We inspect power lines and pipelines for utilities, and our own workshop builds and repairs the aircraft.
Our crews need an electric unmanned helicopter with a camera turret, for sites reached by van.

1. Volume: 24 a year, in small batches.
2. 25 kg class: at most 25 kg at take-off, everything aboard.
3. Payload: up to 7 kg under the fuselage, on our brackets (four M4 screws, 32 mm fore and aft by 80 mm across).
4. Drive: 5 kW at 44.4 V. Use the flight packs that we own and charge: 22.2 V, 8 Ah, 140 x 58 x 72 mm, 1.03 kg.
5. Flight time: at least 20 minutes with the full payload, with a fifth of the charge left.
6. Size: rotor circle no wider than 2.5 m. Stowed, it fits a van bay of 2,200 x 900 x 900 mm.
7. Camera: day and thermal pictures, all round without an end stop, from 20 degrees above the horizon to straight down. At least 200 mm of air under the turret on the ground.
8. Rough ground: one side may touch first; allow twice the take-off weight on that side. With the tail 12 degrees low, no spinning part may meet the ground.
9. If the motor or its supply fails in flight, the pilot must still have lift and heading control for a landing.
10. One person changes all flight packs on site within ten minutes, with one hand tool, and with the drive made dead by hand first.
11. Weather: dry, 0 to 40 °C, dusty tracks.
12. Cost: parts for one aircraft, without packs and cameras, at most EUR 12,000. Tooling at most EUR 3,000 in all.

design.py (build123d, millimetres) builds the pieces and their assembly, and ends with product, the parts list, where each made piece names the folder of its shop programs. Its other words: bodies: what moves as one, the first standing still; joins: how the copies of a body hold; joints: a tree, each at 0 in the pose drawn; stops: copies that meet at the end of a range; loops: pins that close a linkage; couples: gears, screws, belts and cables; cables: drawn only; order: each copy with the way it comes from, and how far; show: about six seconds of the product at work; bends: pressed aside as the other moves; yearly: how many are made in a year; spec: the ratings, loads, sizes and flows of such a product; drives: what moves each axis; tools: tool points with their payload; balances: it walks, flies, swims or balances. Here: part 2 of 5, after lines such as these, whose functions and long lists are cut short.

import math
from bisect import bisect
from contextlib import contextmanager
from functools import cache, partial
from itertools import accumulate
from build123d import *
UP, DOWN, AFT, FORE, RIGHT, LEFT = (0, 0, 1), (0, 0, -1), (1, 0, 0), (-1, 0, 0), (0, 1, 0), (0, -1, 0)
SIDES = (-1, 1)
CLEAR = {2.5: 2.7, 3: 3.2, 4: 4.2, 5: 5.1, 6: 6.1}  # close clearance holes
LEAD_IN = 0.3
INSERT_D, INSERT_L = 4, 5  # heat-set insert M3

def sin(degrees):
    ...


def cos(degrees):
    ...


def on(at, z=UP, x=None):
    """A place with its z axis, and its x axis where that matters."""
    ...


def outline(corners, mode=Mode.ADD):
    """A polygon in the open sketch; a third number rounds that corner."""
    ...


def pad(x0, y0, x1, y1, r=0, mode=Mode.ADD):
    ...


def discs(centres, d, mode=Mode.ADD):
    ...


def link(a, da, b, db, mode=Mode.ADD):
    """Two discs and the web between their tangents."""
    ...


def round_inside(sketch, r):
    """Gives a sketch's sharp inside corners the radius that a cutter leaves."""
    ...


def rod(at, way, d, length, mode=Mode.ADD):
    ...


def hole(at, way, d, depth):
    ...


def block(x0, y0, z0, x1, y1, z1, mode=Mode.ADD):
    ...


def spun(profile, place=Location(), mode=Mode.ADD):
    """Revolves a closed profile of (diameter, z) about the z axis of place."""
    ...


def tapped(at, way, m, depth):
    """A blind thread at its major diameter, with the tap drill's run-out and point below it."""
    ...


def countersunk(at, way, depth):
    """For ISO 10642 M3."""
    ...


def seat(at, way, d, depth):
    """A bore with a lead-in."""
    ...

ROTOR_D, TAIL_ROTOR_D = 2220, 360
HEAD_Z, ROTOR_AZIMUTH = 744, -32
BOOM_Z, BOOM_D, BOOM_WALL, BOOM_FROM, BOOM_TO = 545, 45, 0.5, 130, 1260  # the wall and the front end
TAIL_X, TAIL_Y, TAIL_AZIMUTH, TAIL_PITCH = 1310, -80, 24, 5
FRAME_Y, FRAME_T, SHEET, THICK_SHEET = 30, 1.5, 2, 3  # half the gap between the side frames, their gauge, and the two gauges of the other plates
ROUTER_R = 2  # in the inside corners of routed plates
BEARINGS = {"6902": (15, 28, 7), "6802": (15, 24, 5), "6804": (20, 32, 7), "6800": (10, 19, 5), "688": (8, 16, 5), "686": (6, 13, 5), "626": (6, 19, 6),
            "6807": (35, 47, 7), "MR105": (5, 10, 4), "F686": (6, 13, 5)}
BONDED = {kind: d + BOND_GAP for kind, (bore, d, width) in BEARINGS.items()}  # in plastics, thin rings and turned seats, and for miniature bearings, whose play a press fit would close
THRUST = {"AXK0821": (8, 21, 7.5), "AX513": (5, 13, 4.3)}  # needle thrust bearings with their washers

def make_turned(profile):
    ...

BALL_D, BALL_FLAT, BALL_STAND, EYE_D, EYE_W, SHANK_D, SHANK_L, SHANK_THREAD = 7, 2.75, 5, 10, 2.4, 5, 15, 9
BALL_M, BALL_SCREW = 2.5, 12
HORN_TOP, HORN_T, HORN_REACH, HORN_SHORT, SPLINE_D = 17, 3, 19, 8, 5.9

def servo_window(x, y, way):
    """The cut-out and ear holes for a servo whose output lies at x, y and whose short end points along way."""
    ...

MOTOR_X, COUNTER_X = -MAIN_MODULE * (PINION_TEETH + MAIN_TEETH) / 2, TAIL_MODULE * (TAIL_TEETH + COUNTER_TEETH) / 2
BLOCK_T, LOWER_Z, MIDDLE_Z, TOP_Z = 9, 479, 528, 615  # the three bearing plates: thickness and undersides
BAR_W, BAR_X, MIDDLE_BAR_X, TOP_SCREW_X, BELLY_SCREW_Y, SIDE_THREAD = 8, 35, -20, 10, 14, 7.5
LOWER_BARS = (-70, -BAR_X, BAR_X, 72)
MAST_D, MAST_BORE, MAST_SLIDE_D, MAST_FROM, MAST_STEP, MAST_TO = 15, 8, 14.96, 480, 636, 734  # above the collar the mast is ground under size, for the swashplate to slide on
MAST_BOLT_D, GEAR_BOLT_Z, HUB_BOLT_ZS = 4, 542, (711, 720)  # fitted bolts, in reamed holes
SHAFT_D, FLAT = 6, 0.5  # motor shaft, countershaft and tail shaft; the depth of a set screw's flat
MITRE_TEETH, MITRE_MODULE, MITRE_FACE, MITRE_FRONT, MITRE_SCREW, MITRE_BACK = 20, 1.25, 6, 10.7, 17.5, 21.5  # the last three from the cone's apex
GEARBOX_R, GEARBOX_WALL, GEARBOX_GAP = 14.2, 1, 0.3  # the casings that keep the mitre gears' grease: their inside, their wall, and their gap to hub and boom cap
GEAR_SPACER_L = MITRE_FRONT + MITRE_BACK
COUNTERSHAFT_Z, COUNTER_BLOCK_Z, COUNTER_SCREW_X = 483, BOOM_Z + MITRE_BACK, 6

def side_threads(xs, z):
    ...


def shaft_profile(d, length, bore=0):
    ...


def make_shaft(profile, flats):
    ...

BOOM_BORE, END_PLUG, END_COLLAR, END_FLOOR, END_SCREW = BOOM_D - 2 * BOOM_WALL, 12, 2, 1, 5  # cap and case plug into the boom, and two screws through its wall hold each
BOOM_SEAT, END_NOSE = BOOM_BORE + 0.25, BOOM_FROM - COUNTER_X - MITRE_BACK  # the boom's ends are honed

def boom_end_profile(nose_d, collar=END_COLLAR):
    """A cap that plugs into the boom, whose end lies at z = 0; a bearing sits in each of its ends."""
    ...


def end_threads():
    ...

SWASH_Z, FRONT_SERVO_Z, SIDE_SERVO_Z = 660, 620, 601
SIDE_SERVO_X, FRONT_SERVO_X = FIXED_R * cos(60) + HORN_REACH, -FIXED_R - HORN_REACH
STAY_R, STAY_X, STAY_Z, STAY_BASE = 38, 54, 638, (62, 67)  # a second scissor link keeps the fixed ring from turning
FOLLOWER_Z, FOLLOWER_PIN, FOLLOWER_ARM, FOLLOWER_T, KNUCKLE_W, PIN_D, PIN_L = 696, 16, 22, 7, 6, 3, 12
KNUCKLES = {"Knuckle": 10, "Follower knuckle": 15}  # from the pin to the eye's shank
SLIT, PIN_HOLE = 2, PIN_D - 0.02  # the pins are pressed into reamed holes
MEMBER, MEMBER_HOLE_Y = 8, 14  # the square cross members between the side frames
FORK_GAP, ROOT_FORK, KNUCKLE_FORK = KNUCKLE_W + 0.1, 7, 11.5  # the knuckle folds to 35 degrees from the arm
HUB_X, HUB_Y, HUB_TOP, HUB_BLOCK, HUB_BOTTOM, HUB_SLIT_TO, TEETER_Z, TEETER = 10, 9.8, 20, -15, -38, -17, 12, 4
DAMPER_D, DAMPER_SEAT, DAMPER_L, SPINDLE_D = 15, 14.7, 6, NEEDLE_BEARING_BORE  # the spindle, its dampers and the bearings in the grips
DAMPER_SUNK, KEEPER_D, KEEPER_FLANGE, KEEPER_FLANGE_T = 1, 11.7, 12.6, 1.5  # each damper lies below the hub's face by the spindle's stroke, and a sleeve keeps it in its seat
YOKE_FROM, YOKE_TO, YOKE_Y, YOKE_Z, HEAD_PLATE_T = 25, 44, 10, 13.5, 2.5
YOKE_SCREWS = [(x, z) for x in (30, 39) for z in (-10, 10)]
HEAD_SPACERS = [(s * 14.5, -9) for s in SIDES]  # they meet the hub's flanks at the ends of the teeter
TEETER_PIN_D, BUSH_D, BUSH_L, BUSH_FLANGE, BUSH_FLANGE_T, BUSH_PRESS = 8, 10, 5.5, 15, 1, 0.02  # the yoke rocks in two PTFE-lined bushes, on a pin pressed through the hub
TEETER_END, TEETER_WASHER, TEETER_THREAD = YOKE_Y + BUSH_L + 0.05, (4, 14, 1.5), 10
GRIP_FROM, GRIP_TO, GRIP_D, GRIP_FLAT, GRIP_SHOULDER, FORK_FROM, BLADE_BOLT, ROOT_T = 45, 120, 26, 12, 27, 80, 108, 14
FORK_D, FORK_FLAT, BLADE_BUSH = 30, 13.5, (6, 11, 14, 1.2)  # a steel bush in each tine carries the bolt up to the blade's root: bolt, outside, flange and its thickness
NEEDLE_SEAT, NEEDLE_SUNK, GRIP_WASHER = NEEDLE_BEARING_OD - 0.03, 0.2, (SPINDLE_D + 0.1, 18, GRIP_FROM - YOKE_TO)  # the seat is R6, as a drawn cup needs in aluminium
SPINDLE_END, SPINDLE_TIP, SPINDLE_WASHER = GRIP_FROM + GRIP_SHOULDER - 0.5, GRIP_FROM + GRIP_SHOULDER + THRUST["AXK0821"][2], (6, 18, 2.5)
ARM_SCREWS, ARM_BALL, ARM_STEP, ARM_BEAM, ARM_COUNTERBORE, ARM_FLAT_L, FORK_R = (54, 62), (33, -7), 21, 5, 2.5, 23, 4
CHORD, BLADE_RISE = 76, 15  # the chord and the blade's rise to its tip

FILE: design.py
def make_hub():
    """Two fitted bolts draw its slit neck shut on the mast."""
    with BuildPart() as hub:
        with BuildSketch(Plane.XY.offset(HUB_BLOCK)):
            pad(-HUB_X, -HUB_Y, HUB_X, HUB_Y, 1)
        extrude(amount=HUB_TOP - HUB_BLOCK)
        with BuildSketch(Plane.XY.offset(HUB_BOTTOM)):
            pad(0.5 - HUB_X, -HUB_Y, HUB_X - 0.5, HUB_Y, 5)
        extrude(amount=HUB_BLOCK - HUB_BOTTOM)
        seat((0, 0, HUB_BOTTOM), UP, MAST_D, MAST_TO - HEAD_Z - HUB_BOTTOM)
        with BuildSketch(Plane.YZ):
            SlotCenterPoint((0, HUB_BOTTOM), (0, HUB_SLIT_TO - SLIT / 2), SLIT)
        extrude(amount=HUB_X, both=True, mode=Mode.SUBTRACT)
        hole((-HUB_X, 0, 0), AFT, SPINDLE_D + 2, 2 * HUB_X)
        for s in SIDES:
            hole((s * HUB_X, 0, 0), (-s, 0, 0), DAMPER_SEAT, DAMPER_L + DAMPER_SUNK)
        hole((0, -HUB_Y, TEETER_Z), RIGHT, TEETER_PIN_D - BUSH_PRESS, 2 * HUB_Y)
        for z in HUB_BOLT_ZS:
            hole((0, -HUB_Y, z - HEAD_Z), RIGHT, MAST_BOLT_D, 2 * HUB_Y)
    return hub.part


KEEPER_L = YOKE_FROM - HUB_X
KEEPER_PROFILE = [(SPINDLE_D + 0.1, 0), (KEEPER_FLANGE - 2 * LEAD_IN, 0), (KEEPER_FLANGE, LEAD_IN), (KEEPER_FLANGE, KEEPER_FLANGE_T), (KEEPER_D, KEEPER_FLANGE_T), (KEEPER_D, KEEPER_L), (SPINDLE_D + 0.1, KEEPER_L)]


def make_damper_sleeve():
    """On the spindle, from the mouth of a damper's seat to the yoke's block."""
    return make_turned(KEEPER_PROFILE)


def make_head_plate():
    with BuildPart() as plate:
        with BuildSketch() as side:
            outline([(-YOKE_TO, -YOKE_Z, 2), (0, -YOKE_Z - 2, 20), (YOKE_TO, -YOKE_Z, 2), (YOKE_TO, YOKE_Z, 2), (0, YOKE_Z + 7), (-YOKE_TO, YOKE_Z, 2)])
            discs([(0, TEETER_Z + 2)], 18)
            round_inside(side, 5)
            discs([(s * x, z) for s in SIDES for x, z in YOKE_SCREWS] + HEAD_SPACERS, CLEAR[3], Mode.SUBTRACT)
        extrude(amount=HEAD_PLATE_T)
        rod((0, TEETER_Z, 0), UP, BUSH_FLANGE, BUSH_L - BUSH_FLANGE_T)
        hole((0, TEETER_Z, 0), UP, BUSH_D, BUSH_L)
    return plate.part


def make_yoke_block():
    """The spindle's bore on the z axis; x is up."""
    with BuildPart() as yoke:
        with BuildSketch():
            pad(-YOKE_Z, -YOKE_Y, YOKE_Z, YOKE_Y, 1)
        extrude(amount=YOKE_TO - YOKE_FROM)
        seat((0, 0, YOKE_TO - YOKE_FROM), DOWN, SPINDLE_D + 0.02, YOKE_TO - YOKE_FROM)
        for x, z in YOKE_SCREWS:
            hole((z, -YOKE_Y, x - YOKE_FROM), RIGHT, 3, 2 * YOKE_Y)
    return yoke.part


def bush_profile(bore, d, length, flange, thick):
    """Its flange stands on z = length."""
    return [(bore, 0), (d - 0.4, 0), (d, 0.2), (d, length), (flange, length), (flange, length + thick - LEAD_IN), (flange - 2 * LEAD_IN, length + thick), (bore, length + thick)]


def blade_bush_profile(bush, flat, root_t):
    m, d, flange, thick = bush
    return bush_profile(m + 0.02, d + BUSH_PRESS, flat - (root_t + FORK_PLAY) / 2, flange, thick)


def make_teeter_bush():
    return make_turned(bush_profile(TEETER_PIN_D + 0.04, BUSH_D + BUSH_PRESS, BUSH_L - BUSH_FLANGE_T, BUSH_FLANGE, BUSH_FLANGE_T))


FORK_PLAY = 0.1
BLADE_BUSH_PROFILE, TEETER_PIN_PROFILE = blade_bush_profile(BLADE_BUSH, FORK_FLAT, ROOT_T), shaft_profile(TEETER_PIN_D, 2 * TEETER_END)


def make_blade_bush():
    return make_turned(BLADE_BUSH_PROFILE)


def make_teeter_pin():
    with BuildPart() as pin:
        spun(TEETER_PIN_PROFILE)
        tapped((0, 0, 0), UP, 4, TEETER_THREAD)
        tapped((0, 0, 2 * TEETER_END), DOWN, 4, TEETER_THREAD)
    return pin.part


STEP_D, SPINDLE_THREAD = THRUST["AXK0821"][0] - 0.02, 19
SPINDLE_PROFILE = [(0, -SPINDLE_TIP), (STEP_D, -SPINDLE_TIP), (STEP_D, -SPINDLE_END - 0.5), (STEP_D + 1, -SPINDLE_END), (SPINDLE_D - 2 * LEAD_IN, -SPINDLE_END), (SPINDLE_D, LEAD_IN - SPINDLE_END)]
SPINDLE_PROFILE += [(d, -z) for d, z in SPINDLE_PROFILE[::-1]]


def make_spindle():
    """Each end carries a thrust bearing; an M6 screw, which reaches into the full section, holds the blade's pull of 5.6 kN at 280 MPa."""
    with BuildPart() as spindle:
        spun(SPINDLE_PROFILE)
        for s in SIDES:
            tapped((0, 0, s * SPINDLE_TIP), (0, 0, -s), 6, SPINDLE_THREAD)
    return spindle.part


def grip_profile(d, fork_d, flare, length, nose, thrust, floor, seat_d, between=()):
    """The grip flares toward its fork, and is bored from there down to floor for the thrust bearing. between: the bore's steps between the seats of its two bearings."""
    relief = THRUST[thrust][1] + 0.4
    return [(seat_d + 0.6, 0), (d - 1, 0), (d, 0.5), (d, flare[0]), (fork_d, flare[1]), (fork_d, length - nose), (fork_d - nose, length), (relief + 0.6, length), (relief, length - LEAD_IN),
            (relief, floor), (seat_d, floor), *between, (seat_d, LEAD_IN)]


GRIP_PROFILE = grip_profile(GRIP_D, FORK_D, (ARM_FLAT_L + 0.5, 30), GRIP_TO - GRIP_FROM, 3, "AXK0821", GRIP_SHOULDER, NEEDLE_SEAT)


def cut_fork(d, start, length, gap, flat, bolt, bush_d, r):
    """The blade's slot, and the flats and seats for the bolt's bushes, in a grip along z; the bolt lies along x."""
    with BuildSketch(Plane.XZ.offset(-d), mode=Mode.PRIVATE) as slot:
        for x0, x1 in ((-gap / 2, gap / 2), (flat, flat + d), (-flat - d, -flat)):
            pad(x0, start, x1, length + 10, r)
    extrude(slot.sketch, amount=2 * d, mode=Mode.SUBTRACT)
    hole((-d, 0, bolt), AFT, bush_d, 2 * d)


def make_main_grip():
    """Along z; x is up, and the pitch arm lies at +y."""
    with BuildPart() as grip:
        spun(GRIP_PROFILE)
        cut_fork(FORK_D, FORK_FROM - GRIP_FROM, GRIP_TO - GRIP_FROM, ROOT_T + FORK_PLAY, FORK_FLAT, BLADE_BOLT - GRIP_FROM, BLADE_BUSH[1], FORK_R)
        block(-GRIP_D, GRIP_FLAT, -1, GRIP_D, GRIP_D, ARM_FLAT_L, Mode.SUBTRACT)
        for x in ARM_SCREWS:
            hole((0, 0, x - GRIP_FROM), RIGHT, 3, GRIP_D)
    return grip.part


def make_pitch_arm():
    """x along the blade, y up, z out from the grip's axis."""
    reach, drop = ARM_BALL
    with BuildPart() as arm:
        with BuildSketch(Plane.XY.offset(GRIP_FLAT)):
            link((ARM_SCREWS[0] - 3, 0), 9, (ARM_SCREWS[1] + 1, 0), 9)
        extrude(amount=ARM_STEP - GRIP_FLAT)
        with BuildSketch(Plane.XY.offset(ARM_STEP)):
            link((ARM_SCREWS[0] - 3, 0), 9, (ARM_SCREWS[1] + 1, 0), 9)
            link((0, drop), 8, (ARM_SCREWS[0] - 3, 0), 9)
        extrude(amount=ARM_BEAM)
        rod((0, drop, ARM_STEP), UP, 8, reach - BALL_STAND - ARM_STEP)
        hole((0, drop, 0), UP, BALL_M, reach)
        for x in ARM_SCREWS:
            hole((x, 0, 0), UP, CLEAR[3], reach)
            hole((x, 0, ARM_STEP + ARM_BEAM - ARM_COUNTERBORE), UP, 6, reach)
    return arm.part


def aerofoil(x, nose, chord, thick, z=0):
    """A symmetric section across x, its leading edge at y = nose."""
    half = lambda f: 5 * thick * (0.2969 * f ** 0.5 - 0.126 * f - 0.3516 * f ** 2 + 0.2843 * f ** 3 - 0.1036 * f ** 4) + 0.25 * f
    stations = (1, 0.75, 0.5, 0.3, 0.15, 0.06, 0.015)
    points = [Vector(x, nose - f * chord, z + s * half(f)) for s, row in ((1, stations), (0, (0,)), (-1, stations[::-1])) for f in row]
    return Wire([Edge.make_spline(points, parameters=list(range(len(points)))), Edge.make_line(points[-1], points[0])])


def make_blade(bolt, m, root_r, root_t, root_end, rows):
    with BuildPart() as blade:
        with BuildSketch(Plane.XY.offset(-root_t / 2)):
            link((bolt, 0), 2 * root_r, (root_end, 0), 1.6 * root_r)
        extrude(amount=root_t)
        add(Solid.make_loft([aerofoil(*row) for row in rows], ruled=True))
        hole((bolt, 0, -root_t), UP, CLEAR[m], 2 * root_t)
    return blade.part


def make_main_blade():
    tip, rise = ROTOR_D / 2, lambda x: BLADE_RISE * (x - 150) / (ROTOR_D / 2 - 150)
    return make_blade(BLADE_BOLT, 6, 17, ROOT_T, 135, [
        (122, 16, 36, 13), (150, 19, 50, 13), (215, 22, CHORD, 11, rise(215)), (tip - 45, 22, CHORD, 9.5, rise(tip - 45)),
        (tip - 14, 17, CHORD - 7, 8, rise(tip - 14)), (tip, 2, CHORD - 30, 4, BLADE_RISE)])


# ---------------------------------------------------------------- tail
CASE_Y, CASE_Z, CASE_BLANK = MITRE_BACK + 1, 14, 54
CASE_SCREWS = [(x, s * 9) for x in (1266, 1283) for s in SIDES]
CASE_WINDOW_X, CASE_WINDOW = 1274.5, (34, 12)  # lightens the tail
CASE_SPACERS = [(TAIL_X + 21, 0), (TAIL_X - 4, 21)]
RING_XS, RING_W, RING_D, RING_TOP, RING_FOOT = (1174, 1238), 7, 52, 29, 46
TAIL_SERVO = (1196, -12)
TAIL_HUB_D, TAIL_HUB_X, STUD_D, TAIL_GRIP_FROM, TAIL_GRIP_TO, TAIL_GRIP_D, TAIL_GRIP_SHOULDER = 12, 6.5, 5, 7, 53, 15, 10  # studs and bearings
TAIL_FORK_FROM, TAIL_BOLT, TAIL_ROOT_T, TAIL_GRIP_FLAT, TAIL_CHORD = 30, 46, 5, 7, 36
TAIL_FORK_D, TAIL_FORK_FLAT, TAIL_BUSH = 18, 8.5, (3, 5.5, 7.5, 0.8)
THRUST_SHIM = 1  # between a tail grip's outer bearing and its thrust bearing; it bears on the outer ring only
BALL_SHIM = (BALL_M, 4.5, 0.5)  # under the head of each grip's ball screw, whose tip then ends 0.75 short of the stud
STUD_END = TAIL_GRIP_FROM + TAIL_GRIP_SHOULDER + BEARINGS["MR105"][2] + THRUST_SHIM + THRUST["AX513"][2]
TAIL_BALL_X, TAIL_BALL_R, TAIL_FLAT_L, TAIL_FORK_R = 14, TAIL_GRIP_FLAT + BALL_STAND, 11, 2
LINK_L = KNUCKLES["Knuckle"] + SHANK_L
CROSS_Z = TAIL_BALL_R * sin(TAIL_PITCH) - LINK_L  # along the tail shaft, out from the hub's middle
CROSS_T, CROSS_BOSS, SLEEVE_D, CROSS_BORE = 7, 7.5, 7.99, 8.02  # the pitch slider, bonded in its cross, and the bellcrank
SLIDER_Z = CROSS_Z - CROSS_T / 2 - CROSS_BOSS - BEARINGS["688"][2]
SLIDER_Y, PITCH_RING_LUG = TAIL_Y - SLIDER_Z - BEARINGS["688"][2] / 2, 15
CRANK_X, CRANK_T, CRANK_Z, CRANK_BUSH = 1289, 5, BOOM_Z - PITCH_RING_LUG - BALL_STAND, 6  # 42 degrees of the servo give the slider's 5 mm, and 25 degrees of pitch
ROD_Y = TAIL_SERVO[1] - HORN_SHORT
TAIL_SHAFT_FROM, TAIL_SHAFT_TO = CASE_Y + 4, TAIL_Y - TAIL_HUB_D / 2
TAIL_SHAFT_FLATS = (TAIL_SHAFT_FROM - MITRE_SCREW, TAIL_SHAFT_FROM - TAIL_Y)
FIN_DROP, FIN_RAKE, FIN_T = 213, 54, THICK_SHEET  # it guards the tail rotor: its rails buckle at 180 N with the tip sliding, and yield at 65 N from the side; the gauge
COVER_LAP, COVER_EYE_W = 4, 12  # the tail gears' cover
AERIAL = (52, 44, 13)


TAIL_SHAFT_PROFILE = shaft_profile(SHAFT_D, TAIL_SHAFT_FROM - TAIL_SHAFT_TO)


def make_tail_shaft():
    return make_shaft(TAIL_SHAFT_PROFILE, TAIL_SHAFT_FLATS)


GEAR_SPACER_PROFILE = shaft_profile(8, GEAR_SPACER_L, SHAFT_D + 0.1)


def make_gear_spacer():
    return make_turned(GEAR_SPACER_PROFILE)


CASE_PROFILE = boom_end_profile(CASE_BLANK, END_COLLAR + 0.5)


def make_tail_case():
    """Along z from the boom's end; x is up."""
    with BuildPart() as case:
        spun(CASE_PROFILE)
        with BuildSketch(Plane.XY.offset(END_COLLAR)):
            Circle(BOOM_D)
            pad(-CASE_Z, -CASE_Y, CASE_Z, CASE_Y, mode=Mode.SUBTRACT)
        extrude(amount=40, mode=Mode.SUBTRACT)
        with BuildSketch(Plane.YZ):
            with Locations((0, CASE_WINDOW_X - BOOM_TO)):
                SlotOverall(CASE_WINDOW[0], CASE_WINDOW[1])
        extrude(amount=BOOM_D, both=True, mode=Mode.SUBTRACT)
        for x, z in CASE_SCREWS:
            for s in SIDES:
                tapped((z, s * CASE_Y, x - BOOM_TO), (0, -s, 0), 3, 8)
        end_threads()
    return case.part


def make_tail_plate():
    """Origin on the tail shaft; x aft, y up. It closes one side of the gears' cover."""
    front, half = BOOM_TO + END_COLLAR - TAIL_X, GEARBOX_R + GEARBOX_WALL + GEARBOX_GAP
    (rear, _), (guard_x, guard_z) = [(x - TAIL_X, z) for x, z in CASE_SPACERS]
    with BuildPart() as plate:
        with BuildSketch() as side:
            outline([(front, -half, 2), (9, -half, 16), (rear + 5, -5, 4), (rear + 5, 5, 4), (9, half, 16), (front, half, 2)])
            link((guard_x - 2, 6), 16, (guard_x, guard_z), 9)
            round_inside(side, ROUTER_R)
            discs([(x - TAIL_X, z) for x, z in CASE_SCREWS + CASE_SPACERS], CLEAR[3], Mode.SUBTRACT)
            discs([(0, 0)], BONDED["F686"], Mode.SUBTRACT)
            link((-40, 0), 6, (-28, 0), 6, Mode.SUBTRACT)
        extrude(amount=THICK_SHEET)
    return plate.part


def make_tail_cover():
    """Origin on the tail shaft; x aft, y up. It laps the tail case, fills the gap between the tail plates, and has an eye round each of their spacers."""
    front, eyes = BOOM_TO + END_NOSE - COVER_LAP - TAIL_X, [(x - TAIL_X, z) for x, z in CASE_SPACERS]

    def wrap(r):
        with BuildSketch(mode=Mode.PRIVATE) as side:
            Circle(r)
            pad(front, -r, 0, r)
        return side.sketch

    with BuildPart() as cover:
        extrude(wrap(GEARBOX_R + GEARBOX_WALL), amount=CASE_Y, both=True)
        with BuildSketch():
            for eye in eyes:
                link((0, 0), 9, eye, 9)
            discs(eyes, 6.2, Mode.SUBTRACT)
        extrude(amount=COVER_EYE_W / 2, both=True)
        extrude(wrap(GEARBOX_R), amount=CASE_Y, both=True, mode=Mode.SUBTRACT)
    return cover.part


def make_fin():
    """Origin on the tail shaft; x aft, y up."""
    front = lambda z: -28 + (z + 24) * (FIN_RAKE + 14) / (24 - FIN_DROP)
    rear = lambda z: 24 + (z + 24) * (FIN_RAKE - 9) / (24 - FIN_DROP)
    with BuildPart() as fin:
        with BuildSketch():
            outline([(-32, 13, 3), (-32, -12, 10), (front(-FIN_DROP), -FIN_DROP, 4), (rear(-FIN_DROP) + 10, -FIN_DROP, 2), (rear(-FIN_DROP) + 10, 5 - FIN_DROP, 2),
                     (rear(10 - FIN_DROP), 10 - FIN_DROP, 4), (rear(-24), -24, 10), (26, 6, 4), (0, 13, 10)])
            for top, bottom in ((-20, -63), (-72, -124), (-132, -189)):
                outline([(front(top) + 9, top, 2.5), (front(bottom) + 8.5, bottom, 2.5), (rear(bottom) - 8.5, bottom, 2.5), (rear(top) - 9, top, 2.5)], Mode.SUBTRACT)
            discs([((front(-202) + rear(-202)) / 2, -202)], 10, Mode.SUBTRACT)
            discs([(0, 0)], 15, Mode.SUBTRACT)
            discs([(x - TAIL_X, z) for x, z in CASE_SCREWS[2:] + CASE_SPACERS[:1]], CLEAR[3], Mode.SUBTRACT)
        extrude(amount=FIN_T)
    return fin.part


RING_PINCH = 29


def make_tail_ring():
    """Round the boom: x to starboard, y up. It carries the aerial plate above and the servo plate below."""
    with BuildPart() as ring:
        with BuildSketch(Plane.XY.offset(-RING_W / 2)) as face:
            Circle(RING_D / 2)
            pad(-9, 0, 9, RING_TOP, 1)
            pad(TAIL_SERVO[1] - 4, -RING_FOOT, TAIL_SERVO[1] + 4, 0)
            pad(0, -6, RING_PINCH + 4, 6, 1)
            round_inside(face, 2.2)
            Circle(BOOM_D / 2, mode=Mode.SUBTRACT)
            pad(0, -SLIT / 2, 40, SLIT / 2, mode=Mode.SUBTRACT)
        extrude(amount=RING_W)
        hole((0, 0, 0), RIGHT, 3, 40)
        tapped((TAIL_SERVO[1], -RING_FOOT, 0), RIGHT, 3, 7)
        hole((RING_PINCH, 0, 0), RIGHT, CLEAR[3], 6)
        hole((RING_PINCH, 0, 0), LEFT, 3, 6)
    return ring.part


def make_aerial_plate():
    half = (RING_XS[1] - RING_XS[0]) / 2
    with BuildPart() as plate:
        with BuildSketch():
            outline([(-half - 8, -8, 4), (-half + 6, -20, 6), (half - 6, -20, 6), (half + 8, -8, 4), (half + 8, 8, 4), (half - 6, 20, 6), (-half + 6, 20, 6), (-half - 8, 8, 4)])
            discs([(s * half, 0) for s in SIDES], CLEAR[3], Mode.SUBTRACT)
        extrude(amount=SHEET)
    return plate.part


def make_servo_plate():
    """Origin on the servo's output."""
    with BuildPart() as plate:
        with BuildSketch():
            pad(RING_XS[0] - TAIL_SERVO[0] - 5, -15, RING_XS[1] - TAIL_SERVO[0] + 5, 15, 6)
            discs([(x - TAIL_SERVO[0], 0) for x in RING_XS], CLEAR[3], Mode.SUBTRACT)
            servo_window(0, 0, -1)
        extrude(amount=-THICK_SHEET)
    return plate.part


TAIL_HUB_PROFILE = [(0, -STUD_END), (STUD_D - 0.4, -STUD_END), (STUD_D, 0.2 - STUD_END), (STUD_D, -TAIL_GRIP_FROM), (6.4, -TAIL_GRIP_FROM), (6.4, -TAIL_HUB_X), (TAIL_HUB_D, -TAIL_HUB_X)]
TAIL_HUB_PROFILE += [(d, -z) for d, z in TAIL_HUB_PROFILE[::-1]]
STUD_THREAD = 7


def make_tail_hub():
    """Its studs lie along z, the tail shaft along x."""
    with BuildPart() as hub:
        spun(TAIL_HUB_PROFILE)
        for s in SIDES:
            tapped((0, 0, s * STUD_END), (0, 0, -s), 3, STUD_THREAD)
        hole((-TAIL_HUB_D, 0, 0), AFT, SHAFT_D + 0.02, 2 * TAIL_HUB_D)
        hole((0, 0, 0), RIGHT, 3, TAIL_HUB_D)
    return hub.part


def tail_grip_profile():
    """Two shoulders bear on the ball bearings' outer rings."""
    (bore, d, width), seat_d, shoulder = BEARINGS["MR105"], BONDED["MR105"], TAIL_GRIP_SHOULDER
    between = [(seat_d, shoulder), (d - 2, shoulder), (d - 2, shoulder - 0.5), (bore + 1, shoulder - 0.5), (bore + 1, width + 0.5), (d - 2, width + 0.5), (d - 2, width), (seat_d, width)]
    return grip_profile(TAIL_GRIP_D, TAIL_FORK_D, (TAIL_FLAT_L + 0.5, 14), TAIL_GRIP_TO - TAIL_GRIP_FROM, 1.5, "AX513", shoulder + width - 0.2, seat_d, between)


TAIL_GRIP_PROFILE = tail_grip_profile()
TAIL_BUSH_PROFILE = blade_bush_profile(TAIL_BUSH, TAIL_FORK_FLAT, TAIL_ROOT_T)


def make_tail_blade_bush():
    return make_turned(TAIL_BUSH_PROFILE)


def make_tail_grip():
    """Along z; the blade's bolt lies along x, the pitch ball at -y."""
    ball = TAIL_BALL_X - TAIL_GRIP_FROM
    with BuildPart() as grip:
        spun(TAIL_GRIP_PROFILE)
        cut_fork(TAIL_FORK_D, TAIL_FORK_FROM - TAIL_GRIP_FROM, TAIL_GRIP_TO - TAIL_GRIP_FROM, TAIL_ROOT_T + FORK_PLAY, TAIL_FORK_FLAT, TAIL_BOLT - TAIL_GRIP_FROM, TAIL_BUSH[1], TAIL_FORK_R)
        block(-TAIL_GRIP_D, -TAIL_GRIP_FLAT, -1, TAIL_GRIP_D, -TAIL_GRIP_D, TAIL_FLAT_L, Mode.SUBTRACT)
        hole((0, 0, ball), LEFT, BALL_M, TAIL_GRIP_D)
    return grip.part


def make_tail_blade():
    tip = math.sqrt((TAIL_ROTOR_D / 2) ** 2 - 11 ** 2)
    return make_blade(TAIL_BOLT, 3, 6.5, TAIL_ROOT_T, 58, [(54.5, 6, 17, 4.6), (66, 11, TAIL_CHORD, 4.6), (tip, 11, TAIL_CHORD, 4)])


SLEEVE_FROM, SLEEVE_TO = -7, 26  # long enough not to cock under its ball, 20 mm off the shaft
SLEEVE_PROFILE = [(SHAFT_D + 0.05, SLEEVE_FROM), (SLEEVE_D, SLEEVE_FROM), (SLEEVE_D, -1), (10, -1), (10, 0), (SLEEVE_D, 0), (SLEEVE_D, SLEEVE_TO - LEAD_IN), (SLEEVE_D - 0.4, SLEEVE_TO), (SHAFT_D + 0.05, SLEEVE_TO)]


def make_slider_sleeve():
    return make_turned(SLEEVE_PROFILE)


def make_pitch_cross():
    reach = TAIL_BALL_R * cos(TAIL_PITCH)
    with BuildPart() as cross:
        with BuildSketch(Plane.XY.offset(-CROSS_T / 2)) as plan:
            Circle(6.5)
            for s in SIDES:
                outline([(0, -s * 3), (s * (TAIL_BALL_X + PIN_L / 2), -s * 1, 2), (s * (TAIL_BALL_X + PIN_L / 2), s * (reach + 3.5), 1),
                         (s * (TAIL_BALL_X - PIN_L / 2), s * (reach + 3.5), 1), (s * (TAIL_BALL_X - PIN_L / 2), s * 4), (0, s * 4)])
            round_inside(plan, 1.6)
            for s in SIDES:
                pad(s * TAIL_BALL_X - FORK_GAP / 2, s * (reach - 5), s * TAIL_BALL_X + FORK_GAP / 2, s * 30, 1.6, Mode.SUBTRACT)
        extrude(amount=CROSS_T)
        rod((0, 0, -CROSS_T / 2), DOWN, 10.4, CROSS_BOSS)
        seat((0, 0, -CROSS_T / 2 - CROSS_BOSS), UP, CROSS_BORE, CROSS_T + CROSS_BOSS)
        for s in SIDES:
            hole((s * (TAIL_BALL_X + PIN_L / 2), s * reach, 0), (-s, 0, 0), PIN_HOLE, PIN_L)
    return cross.part


def make_pitch_ring():
    """The bearing's seat begins at z = 0; the lug points to -y."""
    bore, d, width = BEARINGS["688"]
    with BuildPart() as ring:
        with BuildSketch(Plane.XY.offset(-1)) as face:
            Circle(d / 2 + 2)
            pad(-3.5, -PITCH_RING_LUG, 3.5, 0)
            round_inside(face, 2.2)
        extrude(amount=width + 1)
        seat((0, 0, width), DOWN, BONDED["688"], width)
        hole((0, 0, -1), UP, d - 2.5, width)
        hole((0, 0, width / 2), LEFT, BALL_M, PITCH_RING_LUG)
    return ring.part


BRACKET_FOOT, BRACKET_T, BRACKET_ARM_T = 5, 12.4, 5
BRACKET_NOSE, CRANK_W = 3.5, 9  # bracket and bellcrank are slim round the pivot, where the spinning cross passes them at the slider's inner end


def make_crank_bracket():
    """Origin on the bellcrank's pivot, at the bracket's underside."""
    wall, (front, rear) = -CASE_Y - THICK_SHEET - SLIDER_Y, [x - CRANK_X for x, z in CASE_SCREWS[::2]]
    with BuildPart() as bracket:
        with BuildSketch() as plan:
            pad(front - 3.5, wall - BRACKET_FOOT, 4.5, wall)
            outline([(-4.5, wall - 1), (-4.5, -BRACKET_NOSE, 3), (4.5, -BRACKET_NOSE, 3), (4.5, wall - 1)])
            round_inside(plan, 2.1)
            Circle(1.5, mode=Mode.SUBTRACT)
        extrude(amount=BRACKET_ARM_T)
        block(front - 3.5, wall - BRACKET_FOOT, 0, 4.5, wall, BRACKET_T)
        for x in (front, rear):
            hole((x, wall, BOOM_Z + CASE_SCREWS[0][1] - CRANK_Z - CRANK_T / 2 - 0.05), LEFT, CLEAR[3], BRACKET_FOOT)
    return bracket.part


CRANK_FLANGE_T, CRANK_SLOT = 1.5, 0.7
CRANK_BUSH_PROFILE = bush_profile(CLEAR[3], CRANK_BUSH - 0.04, CRANK_T + 0.1, 9, CRANK_FLANGE_T)


def make_crank_bush():
    return make_turned(CRANK_BUSH_PROFILE)


def make_bellcrank():
    """The slider's ball runs in a short slot, which takes up the arm's arc."""
    cup, ball = (TAIL_X - CRANK_X + CRANK_SLOT / 2, 0), (0, ROD_Y - SLIDER_Y)
    with BuildPart() as crank:
        with BuildSketch(Plane.XY.offset(-CRANK_T / 2)) as plan:
            link((0, 0), CRANK_W, cup, CRANK_W)
            link((0, 0), CRANK_W, ball, 7)
            discs([cup], 11)
            round_inside(plan, 3.5)
            discs([(0, 0)], CRANK_BUSH, Mode.SUBTRACT)
            discs([ball], BALL_M, Mode.SUBTRACT)
            with Locations(cup):
                SlotCenterToCenter(CRANK_SLOT, BALL_D + 0.05, mode=Mode.SUBTRACT)
        extrude(amount=CRANK_T)
    return crank.part


TIE_XS, TIE_W, TIE_T, LEAD_D = [340 + 115 * k for k in range(8)], 2.5, 0.8, 3


def make_cable_tie():
    """Round the boom and the two leads on its starboard side, at +x."""
    with BuildPart() as tie:
        with BuildSketch():
            for t, mode in ((2 * TIE_T, Mode.ADD), (0, Mode.SUBTRACT)):
                link((0, 0), BOOM_D + t, (BOOM_D / 2, 0), 2 * LEAD_D + 2 + t, mode)
        extrude(amount=TIE_W)
    return tie.part


# ---------------------------------------------------------------- canopy
CANOPY_SHEET, CANOPY_WALL, CANOPY_DRAFT, CANOPY_TOP = 1.5, 1.1, 4, 699
# The rim of the top opening stands 47 from the mast, 5 clear of the follower's sweep
CANOPY_ROWS = [  # x, keel, crown, half width, height of the widest line, fullness below and above it
    (-458, 558, 568, 5, 563, 2, 2), (-454, 546, 582, 16, 562, 2, 2), (-445, 532, 599, 29, 561, 2, 2),
    (-425, 514, 621, 47, 559, 2.1, 2.1), (-390, 494, 644, 66, 557, 2.2, 2.2), (-320, 478, 666, 87, 554, 2.4, 2.3),
    (-220, 472, 678, 100, 552, 2.6, 2.5), (-130, 474, 685, 101, 552, 2.6, 2.6), (-70, 479, 688.5, 95, 559, 2.6, 2.65),
    (-56, 481, 692, 93, 561, 2.6, 2.5), (-42, 483, 706, 91, 563, 2.6, 2.05), (-15, 488, 724, 87, 569, 2.6, 2.1),
    (40, 497, 730, 79, 585, 2.6, 2.3), (100, 508, 730, 73, 602, 2.6, 2.6), (156, 520, 730, 69, 608, 2.6, 2.8)]
CANOPY_REAR = [(98, CANOPY_TOP, 4), (105, 672, 12), (143, 636, 45), (133, 595, 6)]  # the rear edge, from the top down, with its radii
BAY_TOP, BAY_FRONT, BAY_LIP, BAY_KEEL, BAY_R = 591, -131, (-106, 496), (-136, 478), 46  # the cut-out for the batteries
CHIN = ((-461, 574), (-430, 520))  # the nose window's plane, seen from the side
WINDOW_PLUG, LAP_GAP, LAP_T, LAP_W = 6, 0.05, 0.8, 10  # the window's plug and the seam's tapes lap the inside of each half
CROWN_TAPE, KEEL_TAPE, CLIP_FROM = (-438, -72, 570, CANOPY_TOP), (-390, -136, 460, 520), -414  # each tape's ends, and the heights between which it lies
CANOPY_PIN, GROMMET_HOLE = (115, 608), 8
GILL_X, GILL_PITCH, GILLS, GILL_LEAN = -205, 42, 3, 45
GILL_RUN, GILL_DROP, GILL_TIP, GILL_END, GILL_V = 68, 38, 3.2, 10, 444

def canopy_rows(wall):
    """Rows at even steps, on curves through CANOPY_ROWS that don't overshoot; with a wall, those of the inside."""
    rows = CANOPY_ROWS
    steps = [math.hypot(b[0] - a[0], max(abs(v - u) for u, v in zip(a[1:4], b[1:4]))) for a, b in zip(rows, rows[1:])]
    rates = [[(v - u) / h for u, v in zip(a, b)] for a, b, h in zip(rows, rows[1:], steps)]
    slopes = [rates[0], *([2 * p * q / (p + q) if p * q > 0 else 0 for p, q in zip(a, b)] for a, b in zip(rates, rates[1:])), rates[-1]]
    out, count = [], 46
    for i in range(count):
        s, k = i * sum(steps) / (count - 1), 0
        while k < len(steps) - 1 and s > steps[k]:
            s, k = s - steps[k], k + 1
        t, h = s / steps[k], steps[k]
        out.append([(1 + 2 * t) * (1 - t) ** 2 * a + t * (1 - t) ** 2 * h * p + t * t * (3 - 2 * t) * b + t * t * (t - 1) * h * q
                    for a, b, p, q in zip(rows[k], rows[k + 1], slopes[k], slopes[k + 1])])
    inside = []
    for k, row in enumerate(out):
        a, b = out[max(k - 1, 0)], out[min(k + 1, count - 1)]
        inside.append([row[0], *(row[i] + way * wall * math.hypot(1, (b[i] - a[i]) / (b[0] - a[0])) for i, way in ((1, 1), (2, -1), (3, -1))), *row[4:]])
    return inside


def canopy_section(x, keel, crown, half, mid, n_low, n_high, past):
    """Half a section, in the half's own frame: x aft, y up from the floor, z out from the centre line."""
    lean, points = math.tan(math.radians(CANOPY_DRAFT)) * half, []
    for high, power in ((keel - mid + lean, n_low), (crown - mid - lean, n_high)):
        fine = [Vector(x, mid + (high + math.copysign(lean, high) * (1 - sin(t) ** (2 / power))) * abs(cos(t)) ** (2 / power), half * sin(t) ** (2 / power))
                for t in (90 * (k / 200) ** 1.5 for k in range(201))]
        run = [0, *accumulate((b - a).length for a, b in zip(fine, fine[1:]))]
        spots = [(min(bisect(run, s := run[-1] * k / 8) - 1, 199), s) for k in range(9)]
        quarter = [fine[i] + (fine[i + 1] - fine[i]) * ((s - run[i]) / (run[i + 1] - run[i])) for i, s in spots]
        points += quarter[-2::-1] if points else quarter
    rim = [points[-1], points[-1] - (0, 0, past), points[0] - (0, 0, past), points[0]] if past else [points[-1], points[0]]
    return Wire([Edge.make_spline(points, parameters=list(range(17))), *(Edge.make_line(a, b) for a, b in zip(rim, rim[1:]))])


@cache
def canopy_body(wall=0.0):
    """The left half as a solid, or the room inside it."""
    return Solid.make_loft([canopy_section(*row, past=2 * bool(wall)) for row in canopy_rows(wall)])


def chin_cut(back=0):
    (x0, z0), (x1, z1) = ((x + back, z) for x, z in CHIN)
    with BuildSketch(Plane.XY.offset(-5), mode=Mode.PRIVATE) as cut:
        outline([(2 * x0 - x1, 2 * z0 - z1), (2 * x1 - x0, 2 * z1 - z0), (x0 - 60, 2 * z1 - z0)])
    return cut.sketch


def bay_cut():
    """The top opening, the rear edge and the battery cut-out."""
    with BuildSketch(Plane.XY.offset(-5), mode=Mode.PRIVATE) as cut:
        outline([(-250, CANOPY_TOP), *CANOPY_REAR, (BAY_FRONT, BAY_TOP, BAY_R),
                 (BAY_FRONT, BAY_LIP[1] + 16, BAY_R), (*BAY_LIP, 2), (*BAY_KEEL, 12), (BAY_KEEL[0], 450), (200, 450), (200, 760), (-250, 760)])
    return cut.sketch


GILL_PLANE = Plane((0, 0, 0), x_dir=(1, 0, 0), z_dir=(0, sin(GILL_LEAN), cos(GILL_LEAN)))


def gill_cut():
    with BuildSketch(mode=Mode.PRIVATE) as cut:
        for k in range(GILLS):
            x, v = GILL_X + k * GILL_PITCH, GILL_V + k * 4
            link((x, v), GILL_TIP, (x + GILL_RUN, v - GILL_DROP), GILL_END)
    return cut.sketch


@cache
def make_left_canopy():
    with BuildPart() as half:
        add(canopy_body())
        add(canopy_body(CANOPY_WALL), mode=Mode.SUBTRACT)
        extrude(bay_cut(), amount=130, mode=Mode.SUBTRACT)
        extrude(chin_cut(), amount=130, mode=Mode.SUBTRACT)
        extrude(GILL_PLANE.offset(470) * gill_cut(), amount=90, mode=Mode.SUBTRACT)
        hole((*CANOPY_PIN, 120), DOWN, GROMMET_HOLE, 120)
    return half.part


def make_right_canopy():
    with BuildPart() as half:
        add(mirror(make_left_canopy(), Plane.XY, mode=Mode.PRIVATE))
    return half.part


def make_nose_window():
    with BuildPart(mode=Mode.PRIVATE) as plug:
        add(canopy_body(CANOPY_WALL + LAP_GAP))
        extrude(chin_cut(WINDOW_PLUG), amount=130, mode=Mode.INTERSECT)
        extrude(chin_cut(), amount=130, mode=Mode.SUBTRACT)
        block(-500, 450, 0, -400, 650, 100, Mode.INTERSECT)
    with BuildPart() as window:
        add(canopy_body())
        extrude(chin_cut(), amount=130, mode=Mode.INTERSECT)
        add(plug.part)
        mirror(about=Plane.XY)
    return window.part


def make_seam_tape(front, rear, low, high):
    """As it lies behind the seam, once its resin has set."""
    with BuildPart() as tape:
        block(front, low, 0, rear, high, LAP_W)
        add(canopy_body(CANOPY_WALL + LAP_GAP), mode=Mode.INTERSECT)
        add(canopy_body(CANOPY_WALL + LAP_GAP + LAP_T), mode=Mode.SUBTRACT)
        mirror(about=Plane.XY)
    return tape.part


# ---------------------------------------------------------------- landing gear
TUBE_D, SKID_D, BRACE_D, TUBE_WALL, LEG_WALL, CROSS_WALL = 25, 30, 12, 0.5, 1, 1.5  # the walls: of skids and brace, legs, and cross tubes
SKID_Y, SKID_Z, SKID_FROM, SKID_TO = 354, 18, -287, 246
CROSS_XS, CROSS_TUBE_Z, CROSS_HALF, LEG_TOP_Y, LEG_RAKE = (-90, 102), 462, 182, 154, 60
LEG_SPAN = math.dist((0, LEG_TOP_Y, CROSS_TUBE_Z), (LEG_RAKE, SKID_Y, SKID_Z))
LEG_OUT, LEG_FORE = (math.degrees(math.asin(v / LEG_SPAN)) for v in (SKID_Y - LEG_TOP_Y, LEG_RAKE))
JAW_L, JAW_W, JAW_BOLTS, JAW_LIP, CHEEK_IN, CHEEK_OUT = 38, 6, 15.5, 1, 13.5, 15  # each fitting: two plates, bolted across slit clamps
BRACKET_JAWS, BRACKET_LEG_JAWS, BRACE_DROP, BRACE_BOLT, BRACE_HALF = (-14, 23), (34, 60), 26, 35.5, 144
FOOT_LEG_JAWS, SKID_RING_X, SKID_RING_W, SKID_RING_D, SKID_BOLT, SKID_TAB = (36, 59), 11, 6, 36, 23.5, 27.5
LEG_TOP_GAP, LEG_FOOT_GAP = BRACKET_LEG_JAWS[0] - JAW_W / 2, FOOT_LEG_JAWS[0] - JAW_W / 2  # from the axes' crossings to the leg's ends, which stand on the end clamps' lips
TIP_L, TIP_W, TIP_PLUG, TIP_SHOE = 31, 16, 20, 32


def along_leg(s, across, angle, way):
    """A point of a fitting's side view: s along the leg, which leans by angle and runs up or down."""
    return s * sin(angle) + across * cos(angle), way * (s * cos(angle) - across * sin(angle))


BRACKET_BOLTS = [(x, s * JAW_BOLTS) for x in BRACKET_JAWS for s in SIDES] + [along_leg(j, s * JAW_BOLTS, LEG_OUT, -1) for j in BRACKET_LEG_JAWS for s in SIDES]
FOOT_BOLTS = [along_leg(j, s * JAW_BOLTS, LEG_FORE, 1) for j in FOOT_LEG_JAWS for s in SIDES]
RING_BOLTS = [(s * SKID_RING_X, SKID_BOLT) for s in SIDES]
BRACE_SCREW = (BRACKET_JAWS[0], -BRACE_BOLT)


def make_tube_clamp(lip=0, brace=False):
    """A frame round a tube along z, slit toward +x; its bolts lie along y."""
    bolts = [-JAW_BOLTS, JAW_BOLTS, *[BRACE_BOLT] * brace]
    end = bolts[-1] + JAW_L / 2 - JAW_BOLTS
    with BuildPart() as clamp:
        with BuildSketch(Plane.XY.offset(-JAW_W / 2 - lip)):
            pad(-JAW_L / 2, -CHEEK_IN, end, CHEEK_IN, 0.5)
            Circle(TUBE_D / 2 - 2, mode=Mode.SUBTRACT)
            pad(0, -SLIT / 2, end, SLIT / 2, mode=Mode.SUBTRACT)
            if brace:
                discs([(BRACE_DROP, 0)], BRACE_D, Mode.SUBTRACT)
        extrude(amount=JAW_W + lip)
        hole((0, 0, -JAW_W / 2), UP, TUBE_D, JAW_W)
        for x in bolts:
            hole((x, -CHEEK_IN, 0), RIGHT, CLEAR[3], 2 * CHEEK_IN)
    return clamp.part


def make_end_clamp():
    return make_tube_clamp(lip=JAW_LIP)


def make_brace_clamp():
    return make_tube_clamp(brace=True)


def make_leg_bracket():
    """A plate of the fitting between cross tube (along x) and leg."""
    inner, outer = (x + s * 4 for x, s in zip(BRACKET_JAWS, SIDES))
    end, low = BRACKET_LEG_JAWS[1] + 4, -BRACE_BOLT - 4
    with BuildPart() as plate:
        with BuildSketch():
            outline([(inner, JAW_L / 2, 2), (inner, low, 2), (*along_leg(BRACKET_LEG_JAWS[0] + 8, -JAW_L / 2, LEG_OUT, -1), 3), (*along_leg(end, -JAW_L / 2, LEG_OUT, -1), 2),
                     (*along_leg(end, JAW_L / 2, LEG_OUT, -1), 2), (*along_leg(BRACKET_LEG_JAWS[0] - 8, JAW_L / 2, LEG_OUT, -1), 3), (outer, -10, 3), (outer, JAW_L / 2, 2)])
            discs([along_leg(sum(BRACKET_LEG_JAWS) / 2, 0, LEG_OUT, -1)], 17, Mode.SUBTRACT)
            discs([*BRACKET_BOLTS, BRACE_SCREW], CLEAR[3], Mode.SUBTRACT)
        extrude(amount=CHEEK_OUT - CHEEK_IN)
    return plate.part


def make_foot():
    """A plate of the fitting between leg and skid (along x)."""
    end, low, wide = FOOT_LEG_JAWS[1] + 4, SKID_BOLT - 5, SKID_RING_X + 6
    with BuildPart() as plate:
        with BuildSketch():
            outline([(-wide, low, 3), (wide, low, 3), (*along_leg(FOOT_LEG_JAWS[0] - 6, JAW_L / 2, LEG_FORE, 1), 3), (*along_leg(end, JAW_L / 2, LEG_FORE, 1), 2),
                     (*along_leg(end, -JAW_L / 2, LEG_FORE, 1), 2), (*along_leg(FOOT_LEG_JAWS[0] - 6, -JAW_L / 2, LEG_FORE, 1), 3)])
            discs([along_leg(sum(FOOT_LEG_JAWS) / 2, 0, LEG_FORE, 1)], 15, Mode.SUBTRACT)
            discs([(0, SKID_BOLT + 1)], 8, Mode.SUBTRACT)
            discs(FOOT_BOLTS + RING_BOLTS, CLEAR[3], Mode.SUBTRACT)
        extrude(amount=CHEEK_OUT - CHEEK_IN)
    return plate.part


def make_tube_cap():
    """Its plug points to -z from the tube's end."""
    plug = TUBE_D - 2 * CROSS_WALL + 0.06
    return make_turned([(0, 2), (TUBE_D - 3, 2), (TUBE_D, 1), (TUBE_D, 0), (plug, 0), (plug, -7), (plug - 1, -8), (plug - 2.4, -8), (plug - 2.4, 0.5), (0, 0.5)])


def make_skid_ring():
    with BuildPart() as ring:
        with BuildSketch(Plane.XY.offset(-SKID_RING_W / 2)) as face:
            Circle(SKID_RING_D / 2)
            pad(-CHEEK_IN, 0, CHEEK_IN, SKID_TAB, 1)
            round_inside(face, 2.2)
            Circle(SKID_D / 2, mode=Mode.SUBTRACT)
            pad(-SLIT / 2, 0, SLIT / 2, 40, mode=Mode.SUBTRACT)
        extrude(amount=SKID_RING_W)
        hole((-20, SKID_BOLT, 0), AFT, CLEAR[3], 40)
    return ring.part


def make_skid_tip():
    """Its plug points to -x from the tube's end; a shoe lies under the tube."""
    r, plug = SKID_D / 2, SKID_D - 2 * TUBE_WALL - 0.15
    with BuildPart() as tip:
        with BuildSketch(Plane.XZ):
            with BuildLine():
                Polyline((TIP_L, r - 3), (TIP_L, r - 0.5), (0, r - 0.5), (0, -6), (-TIP_SHOE, -9), (-TIP_SHOE, -SKID_Z), (0, -SKID_Z))
                RadiusArc((0, -SKID_Z), (TIP_L, r - 3), -48)
            make_face()
            outline([(3.5, r - 5, 1.5), (3.5, -11, 1.5), (15, -3, 10), (TIP_L - 6, r - 5, 1.5)], Mode.SUBTRACT)
        extrude(amount=TIP_W / 2, both=True)
        hole((0, 0, 0), FORE, SKID_D + 0.2, TIP_SHOE)
        rod((0, 0, 0), AFT, SKID_D, 2)
        spun([(22, 0), (plug, 0), (plug, TIP_PLUG - 1), (plug - 2, TIP_PLUG), (24, TIP_PLUG)], on((0, 0, 0), FORE))
    return tip.part


# ---------------------------------------------------------------- frame
CLAMP_T, CLAMP_SCREWS, CLAMP_PINCH = 8, [(s * 8, 24) for s in SIDES], 21
BOOM_CLAMP_XS, BOOM_CLAMP_BOLT, CLAMP_WAIST = (BOOM_FROM + END_SCREW, 230), 26, 26.5
TRAY_Z, DECK_Z, REAR_DECK_Z, SHELF_Z = 516, 602, 578, 501  # undersides
TRAY_XS, DECK_XS, REAR_DECK_XS = (-386, -232, -130), (-197, -145), (104, 200)  # their cross members
BAY_FROM, TONGUE_W, TONGUE_L, FLARE = -203, 16, 16, 6  # the frames' front edge; the tray's tongue, and how far off the canopy's clip still finds it
BATTERY, BATTERY_R, BATTERY_Y, BATTERY_XS, NOSE_BATTERY_X, CELLS = (140, 58, 72), 7, 111, (-30, 110), -314, 6  # the starboard and nose blocks
CELL_R, CELL_DIP, WRAP_T, WRAP_OPENING = 6, 0.2, 0.5, (38, 50, 14)  # a block's sleeve draws in between its cells, and leaves an opening at each end
MAT_T = 2  # a foam mat under each block on a shelf
PACK_Z = SHELF_Z + THICK_SHEET + MAT_T
STRAP_XS, NOSE_STRAP_XS = (-66, 10, 85, 156), (-346, -282)
SADDLE_W, SADDLE_FOOT, SADDLE_SCREW = 28, 7, 9
BAY_X, AVIONICS_BATTERY, AVIONICS_X = -168, (138, 47, 26), -329
BOARD, BOARD_R, BOARD_T, BOARD_Z, BOARD_STAND = (70, 50), 2, 1.6, 556, 8
BOARD_HOLES = [(a * (BOARD[0] / 2 - 4), b * (BOARD[1] / 2 - 4)) for a in SIDES for b in SIDES]
CONVERTER, CONVERTER_HOLES = (64, 30, 14), [(s * 28, 0) for s in SIDES]
SOCKET_X, SOCKET_Z, SOCKET_D, SOCKET_L, SOCKET_SCREWS, POWER_PLUG_L = -116, 536, 13, 20, 11, 20  # for each front block's plus lead
GUARD_R, GUARD_T, GUARD_SCREWS = 77, 1.3, [(s * 86, 504) for s in SIDES]  # between the gears and the batteries
POST_D, POST_THREAD, GROMMET_FLANGE, GROMMET_T = 7, 8, 11, 2
CANOPY_PIN_Y = 71.3  # the middle of the canopy's wall at its screws
POST_L = CANOPY_PIN_Y - CANOPY_WALL / 2 - GROMMET_T - FRAME_Y - FRAME_T
BLOCK_SCREWS = [(x, z + BLOCK_T / 2) for xs, z in ((LOWER_BARS, LOWER_Z), ((MOTOR_X, MIDDLE_BAR_X, BAR_X), MIDDLE_Z), ((-TOP_SCREW_X, TOP_SCREW_X), TOP_Z),
                                                   ((COUNTER_X - COUNTER_SCREW_X, COUNTER_X + COUNTER_SCREW_X), COUNTER_BLOCK_Z)) for x in xs]
MEMBER_SCREWS = [(STAY_BASE[1] + MEMBER / 2, STAY_Z), *((x, z - MEMBER / 2) for xs, z in ((TRAY_XS, TRAY_Z), (DECK_XS, DECK_Z), (REAR_DECK_XS, REAR_DECK_Z)) for x in xs)]
CROSS_CLAMP_SCREWS = [(x + a, CROSS_TUBE_Z + b) for x in CROSS_XS for a, b in CLAMP_SCREWS]
STRAP_NOTCHES = [(x + a, TRAY_Z - down, r) for x in NOSE_STRAP_XS for a, down, r in ((-12, 0, 1), (-11, 3, 1.8), (11, 3, 1.8), (12, 0, 1))]
FRAME_OUTLINE = [(-391, 505, 3), (-391, TRAY_Z, 2), *STRAP_NOTCHES, (BAY_FROM, TRAY_Z, 6), (BAY_FROM, DECK_Z, 2),
                 (-111, DECK_Z, 2), (-111, 636, 4), (-30, 636, 6), (-22, 632, 6), (50, 632, 4), (63, 645, 4), (80, 645, 10), (123, 615, 6), (128, REAR_DECK_Z, 4),
                 (238, REAR_DECK_Z, 4), (238, 512, 4), (120, LOWER_Z, 10), (-106, LOWER_Z, 6), (-118, 482, 6), (-260, 482, 100), (-330, 490, 100)]  # the nose's arms are 34 deep at the root
SERVO_LEAD_WINDOW, WINDOW_R = (-30, 546, 30, 582), 6
GEAR_WINDOW, GEAR_WINDOW_R = (-78, 488, 78, 528), 3  # its straight edges are longer than the main gear's diameter
FRAME_WINDOWS = [SERVO_LEAD_WINDOW, (-102, 543, -58, 600), (46, 538, 72, 560), (88, 522, 120, 558), (76, 586, 106, 618), (146, 532, 216, 562),
                 (-188, 538, -146, 584)]  # for leads, air and keys
EDGING_T, EDGING_LIP = 0.8, 2.5
LEAD_CLIP_XS, BUNDLE_Z, BUNDLE_D, LEAD_CLIP_FOOT, LEAD_CLIP_T = (-38, 38), 564, 10, 10, 2  # two clips keep the signal leads off the main gear


def make_side_frame():
    """x aft, y up from the floor."""
    with BuildPart() as frame:
        with BuildSketch():
            outline(FRAME_OUTLINE)
            for window in FRAME_WINDOWS:
                pad(*window, WINDOW_R, Mode.SUBTRACT)
            pad(*GEAR_WINDOW, GEAR_WINDOW_R, Mode.SUBTRACT)
            discs([(BOOM_FROM + END_SCREW, BOOM_Z)], 7, Mode.SUBTRACT)
            servo_window(SIDE_SERVO_X, SIDE_SERVO_Z, 1)
            servo_window(FRONT_SERVO_X, FRONT_SERVO_Z, -1)
            discs([*BLOCK_SCREWS, *MEMBER_SCREWS, *CROSS_CLAMP_SCREWS, *GUARD_SCREWS, CANOPY_PIN, *((x, BOOM_Z + s * BOOM_CLAMP_BOLT) for x in BOOM_CLAMP_XS for s in SIDES),
                   *((SOCKET_X, SOCKET_Z + s * SOCKET_SCREWS) for s in SIDES),
                   *((BAY_X + x, BOARD_Z + z) for x, z in BOARD_HOLES + CONVERTER_HOLES), *((x, BUNDLE_Z - LEAD_CLIP_FOOT) for x in LEAD_CLIP_XS)], CLEAR[3], Mode.SUBTRACT)
        extrude(amount=FRAME_T)
    return frame.part


GUARD_FOOT = 2.5


def make_gear_guard():
    """A wall round the gears where they pass through a side frame, and a roof over them; it stands on the starboard frame."""
    wall, (low, high), (foot_x, foot_z) = FRAME_Y + FRAME_T, GEAR_WINDOW[1::2], GUARD_SCREWS[1]
    with BuildPart() as guard:
        rod((0, 0, low), UP, 2 * (GUARD_R + GUARD_T), high + GUARD_T - low)
        block(-foot_x - 5, wall, foot_z - 10, foot_x + 5, wall + GUARD_FOOT, foot_z + 10)
        block(GEAR_WINDOW[0] - 1, wall, low, GEAR_WINDOW[2] + 1, wall + GUARD_T, high + GUARD_T)
        hole((0, 0, low), UP, 2 * GUARD_R, high - low)
        block(-100, wall, low, 100, 100, high + GUARD_T, Mode.INTERSECT)
        for x, z in GUARD_SCREWS:
            hole((x, wall, z), RIGHT, 3.4, GUARD_FOOT)
    return guard.part


def make_edging(window):
    """A channel of rubber round a window of a side frame, in the frame's own coordinates."""
    x0, z0, x1, z1 = window
    grown = lambda by: (x0 - by, z0 - by, x1 + by, z1 + by, WINDOW_R + by)
    with BuildPart() as edging:
        for low, thick, lip in ((-EDGING_T, EDGING_T, EDGING_LIP), (0, FRAME_T, 0), (FRAME_T, EDGING_T, EDGING_LIP)):
            with BuildSketch(Plane.XY.offset(low)) as band:
                pad(*grown(lip))
                pad(*grown(-EDGING_T), Mode.SUBTRACT)
            extrude(band.sketch, amount=thick)
    return edging.part


def make_lead_clip():
    """x out from the side frame, y up from the bundle's middle."""
    middle = (BUNDLE_D / 2 + 1, 0)
    with BuildPart() as clip:
        with BuildSketch(Plane.XY.offset(-4)):
            discs([middle], BUNDLE_D + 2)
            pad(0, -LEAD_CLIP_FOOT - 4, LEAD_CLIP_T, 0)
            discs([middle], BUNDLE_D, Mode.SUBTRACT)
        extrude(amount=8)
        hole((0, -LEAD_CLIP_FOOT, 0), AFT, CLEAR[3], LEAD_CLIP_T)
    return clip.part


def make_cross_member():
    with BuildPart() as member:
        Box(MEMBER, 2 * FRAME_Y, MEMBER)
        for s in SIDES:
            hole((0, s * MEMBER_HOLE_Y, -MEMBER / 2), UP, 3, MEMBER)
        side_threads([0], 0)
    return member.part


def member_holes(xs):
    return [(x, s * MEMBER_HOLE_Y) for x in xs for s in SIDES]


def make_nose_tray():
    """It lies on the frames' arms, and between the frames behind them."""
    wide, narrow, step, front = BATTERY[1], FRAME_Y - 0.5, NOSE_BATTERY_X + BATTERY[0] / 2, TRAY_XS[0] - 5
    with BuildPart() as tray:
        with BuildSketch():
            half = [(front - TONGUE_L, TONGUE_W / 2, 3), (front, TONGUE_W / 2, ROUTER_R), (front, 33, 4), (TRAY_XS[0] + 26, wide, 6), (step, wide, 4),
                    (TRAY_XS[1] + 14, 33, 3), (TRAY_XS[1] + 20, narrow, 3), (TRAY_XS[2] + 5, narrow, 3)]
            outline(half + [(x, -y, r) for x, y, r in half[::-1]])
            discs(member_holes(TRAY_XS), CLEAR[3], Mode.SUBTRACT)
            for s in SIDES:
                for x in (NOSE_BATTERY_X + 42 * k for k in (-1, 0, 1)):
                    pad(x - 16, s * 5, x + 16, s * 26, 6, Mode.SUBTRACT)
                    pad(x - 15, s * 36, x + 15, s * 50, 6, Mode.SUBTRACT)
            pad(TRAY_XS[1] + 12, -18, TRAY_XS[2] - 12, 18, 6, Mode.SUBTRACT)
        extrude(amount=SHEET)
    return tray.part


def make_rear_deck():
    with BuildPart() as deck:
        with BuildSketch():
            pad(REAR_DECK_XS[0] - 5, 0.5 - FRAME_Y, REAR_DECK_XS[1] + 5, FRAME_Y - 0.5, 3)
            discs(member_holes(REAR_DECK_XS), CLEAR[3], Mode.SUBTRACT)
            pad(164, -22, 176, 22, 4, Mode.SUBTRACT)
        extrude(amount=SHEET)
    return deck.part


MODEM_D, MODEM_FROM, MODEM_TO, MODEM_Z, MODEM_CLIP_XS, CLIP_W = 32, 119, 222, 476, (134, 178), 9
MODEM_CAP_D, MODEM_CAP_L, MODEM_FLUTES, FLUTE_D = 36, 22, 12, 3
SHELF_SCREWS = [(x, s * SADDLE_SCREW) for x in CROSS_XS for s in SIDES]


def make_shelf():
    """y from the batteries' middle."""
    half, rear = BATTERY[1] / 2, MODEM_CLIP_XS[1] + 8
    with BuildPart() as shelf:
        with BuildSketch():
            pad(CROSS_XS[0] - 10, -half, rear, half, 6)
            for x0, x1 in ((-78, -2), (8, 90), (142, 170)):
                pad(x0, -half + 10, x1, half - 10, 6, Mode.SUBTRACT)
        extrude(amount=THICK_SHEET)
        for x, y in (*SHELF_SCREWS, *((x, 0) for x in MODEM_CLIP_XS)):
            countersunk((x, y, THICK_SHEET), DOWN, THICK_SHEET)
    return shelf.part


def make_cross_clamp():
    """Holds a cross tube to a side frame; x aft, y up."""
    with BuildPart() as clamp:
        with BuildSketch() as face:
            Circle(TUBE_D / 2 + 3.5)
            pad(-12.5, 0, 12.5, CLAMP_SCREWS[0][1] + 4.5, 3)
            pad(0, -6.5, CLAMP_PINCH + 3.5, 6.5, 1)
            round_inside(face, 2.2)
            Circle(TUBE_D / 2, mode=Mode.SUBTRACT)
            pad(0, -SLIT / 2, 40, SLIT / 2, mode=Mode.SUBTRACT)
            discs(CLAMP_SCREWS, 3, Mode.SUBTRACT)
        extrude(amount=CLAMP_T)
        hole((CLAMP_PINCH, 0, CLAMP_T / 2), LEFT, CLEAR[3], 10)
        hole((CLAMP_PINCH, 0, CLAMP_T / 2), RIGHT, 3, 10)
    return clamp.part


def insert_hole(at, way):
    hole(at, way, INSERT_D, INSERT_L + 2)
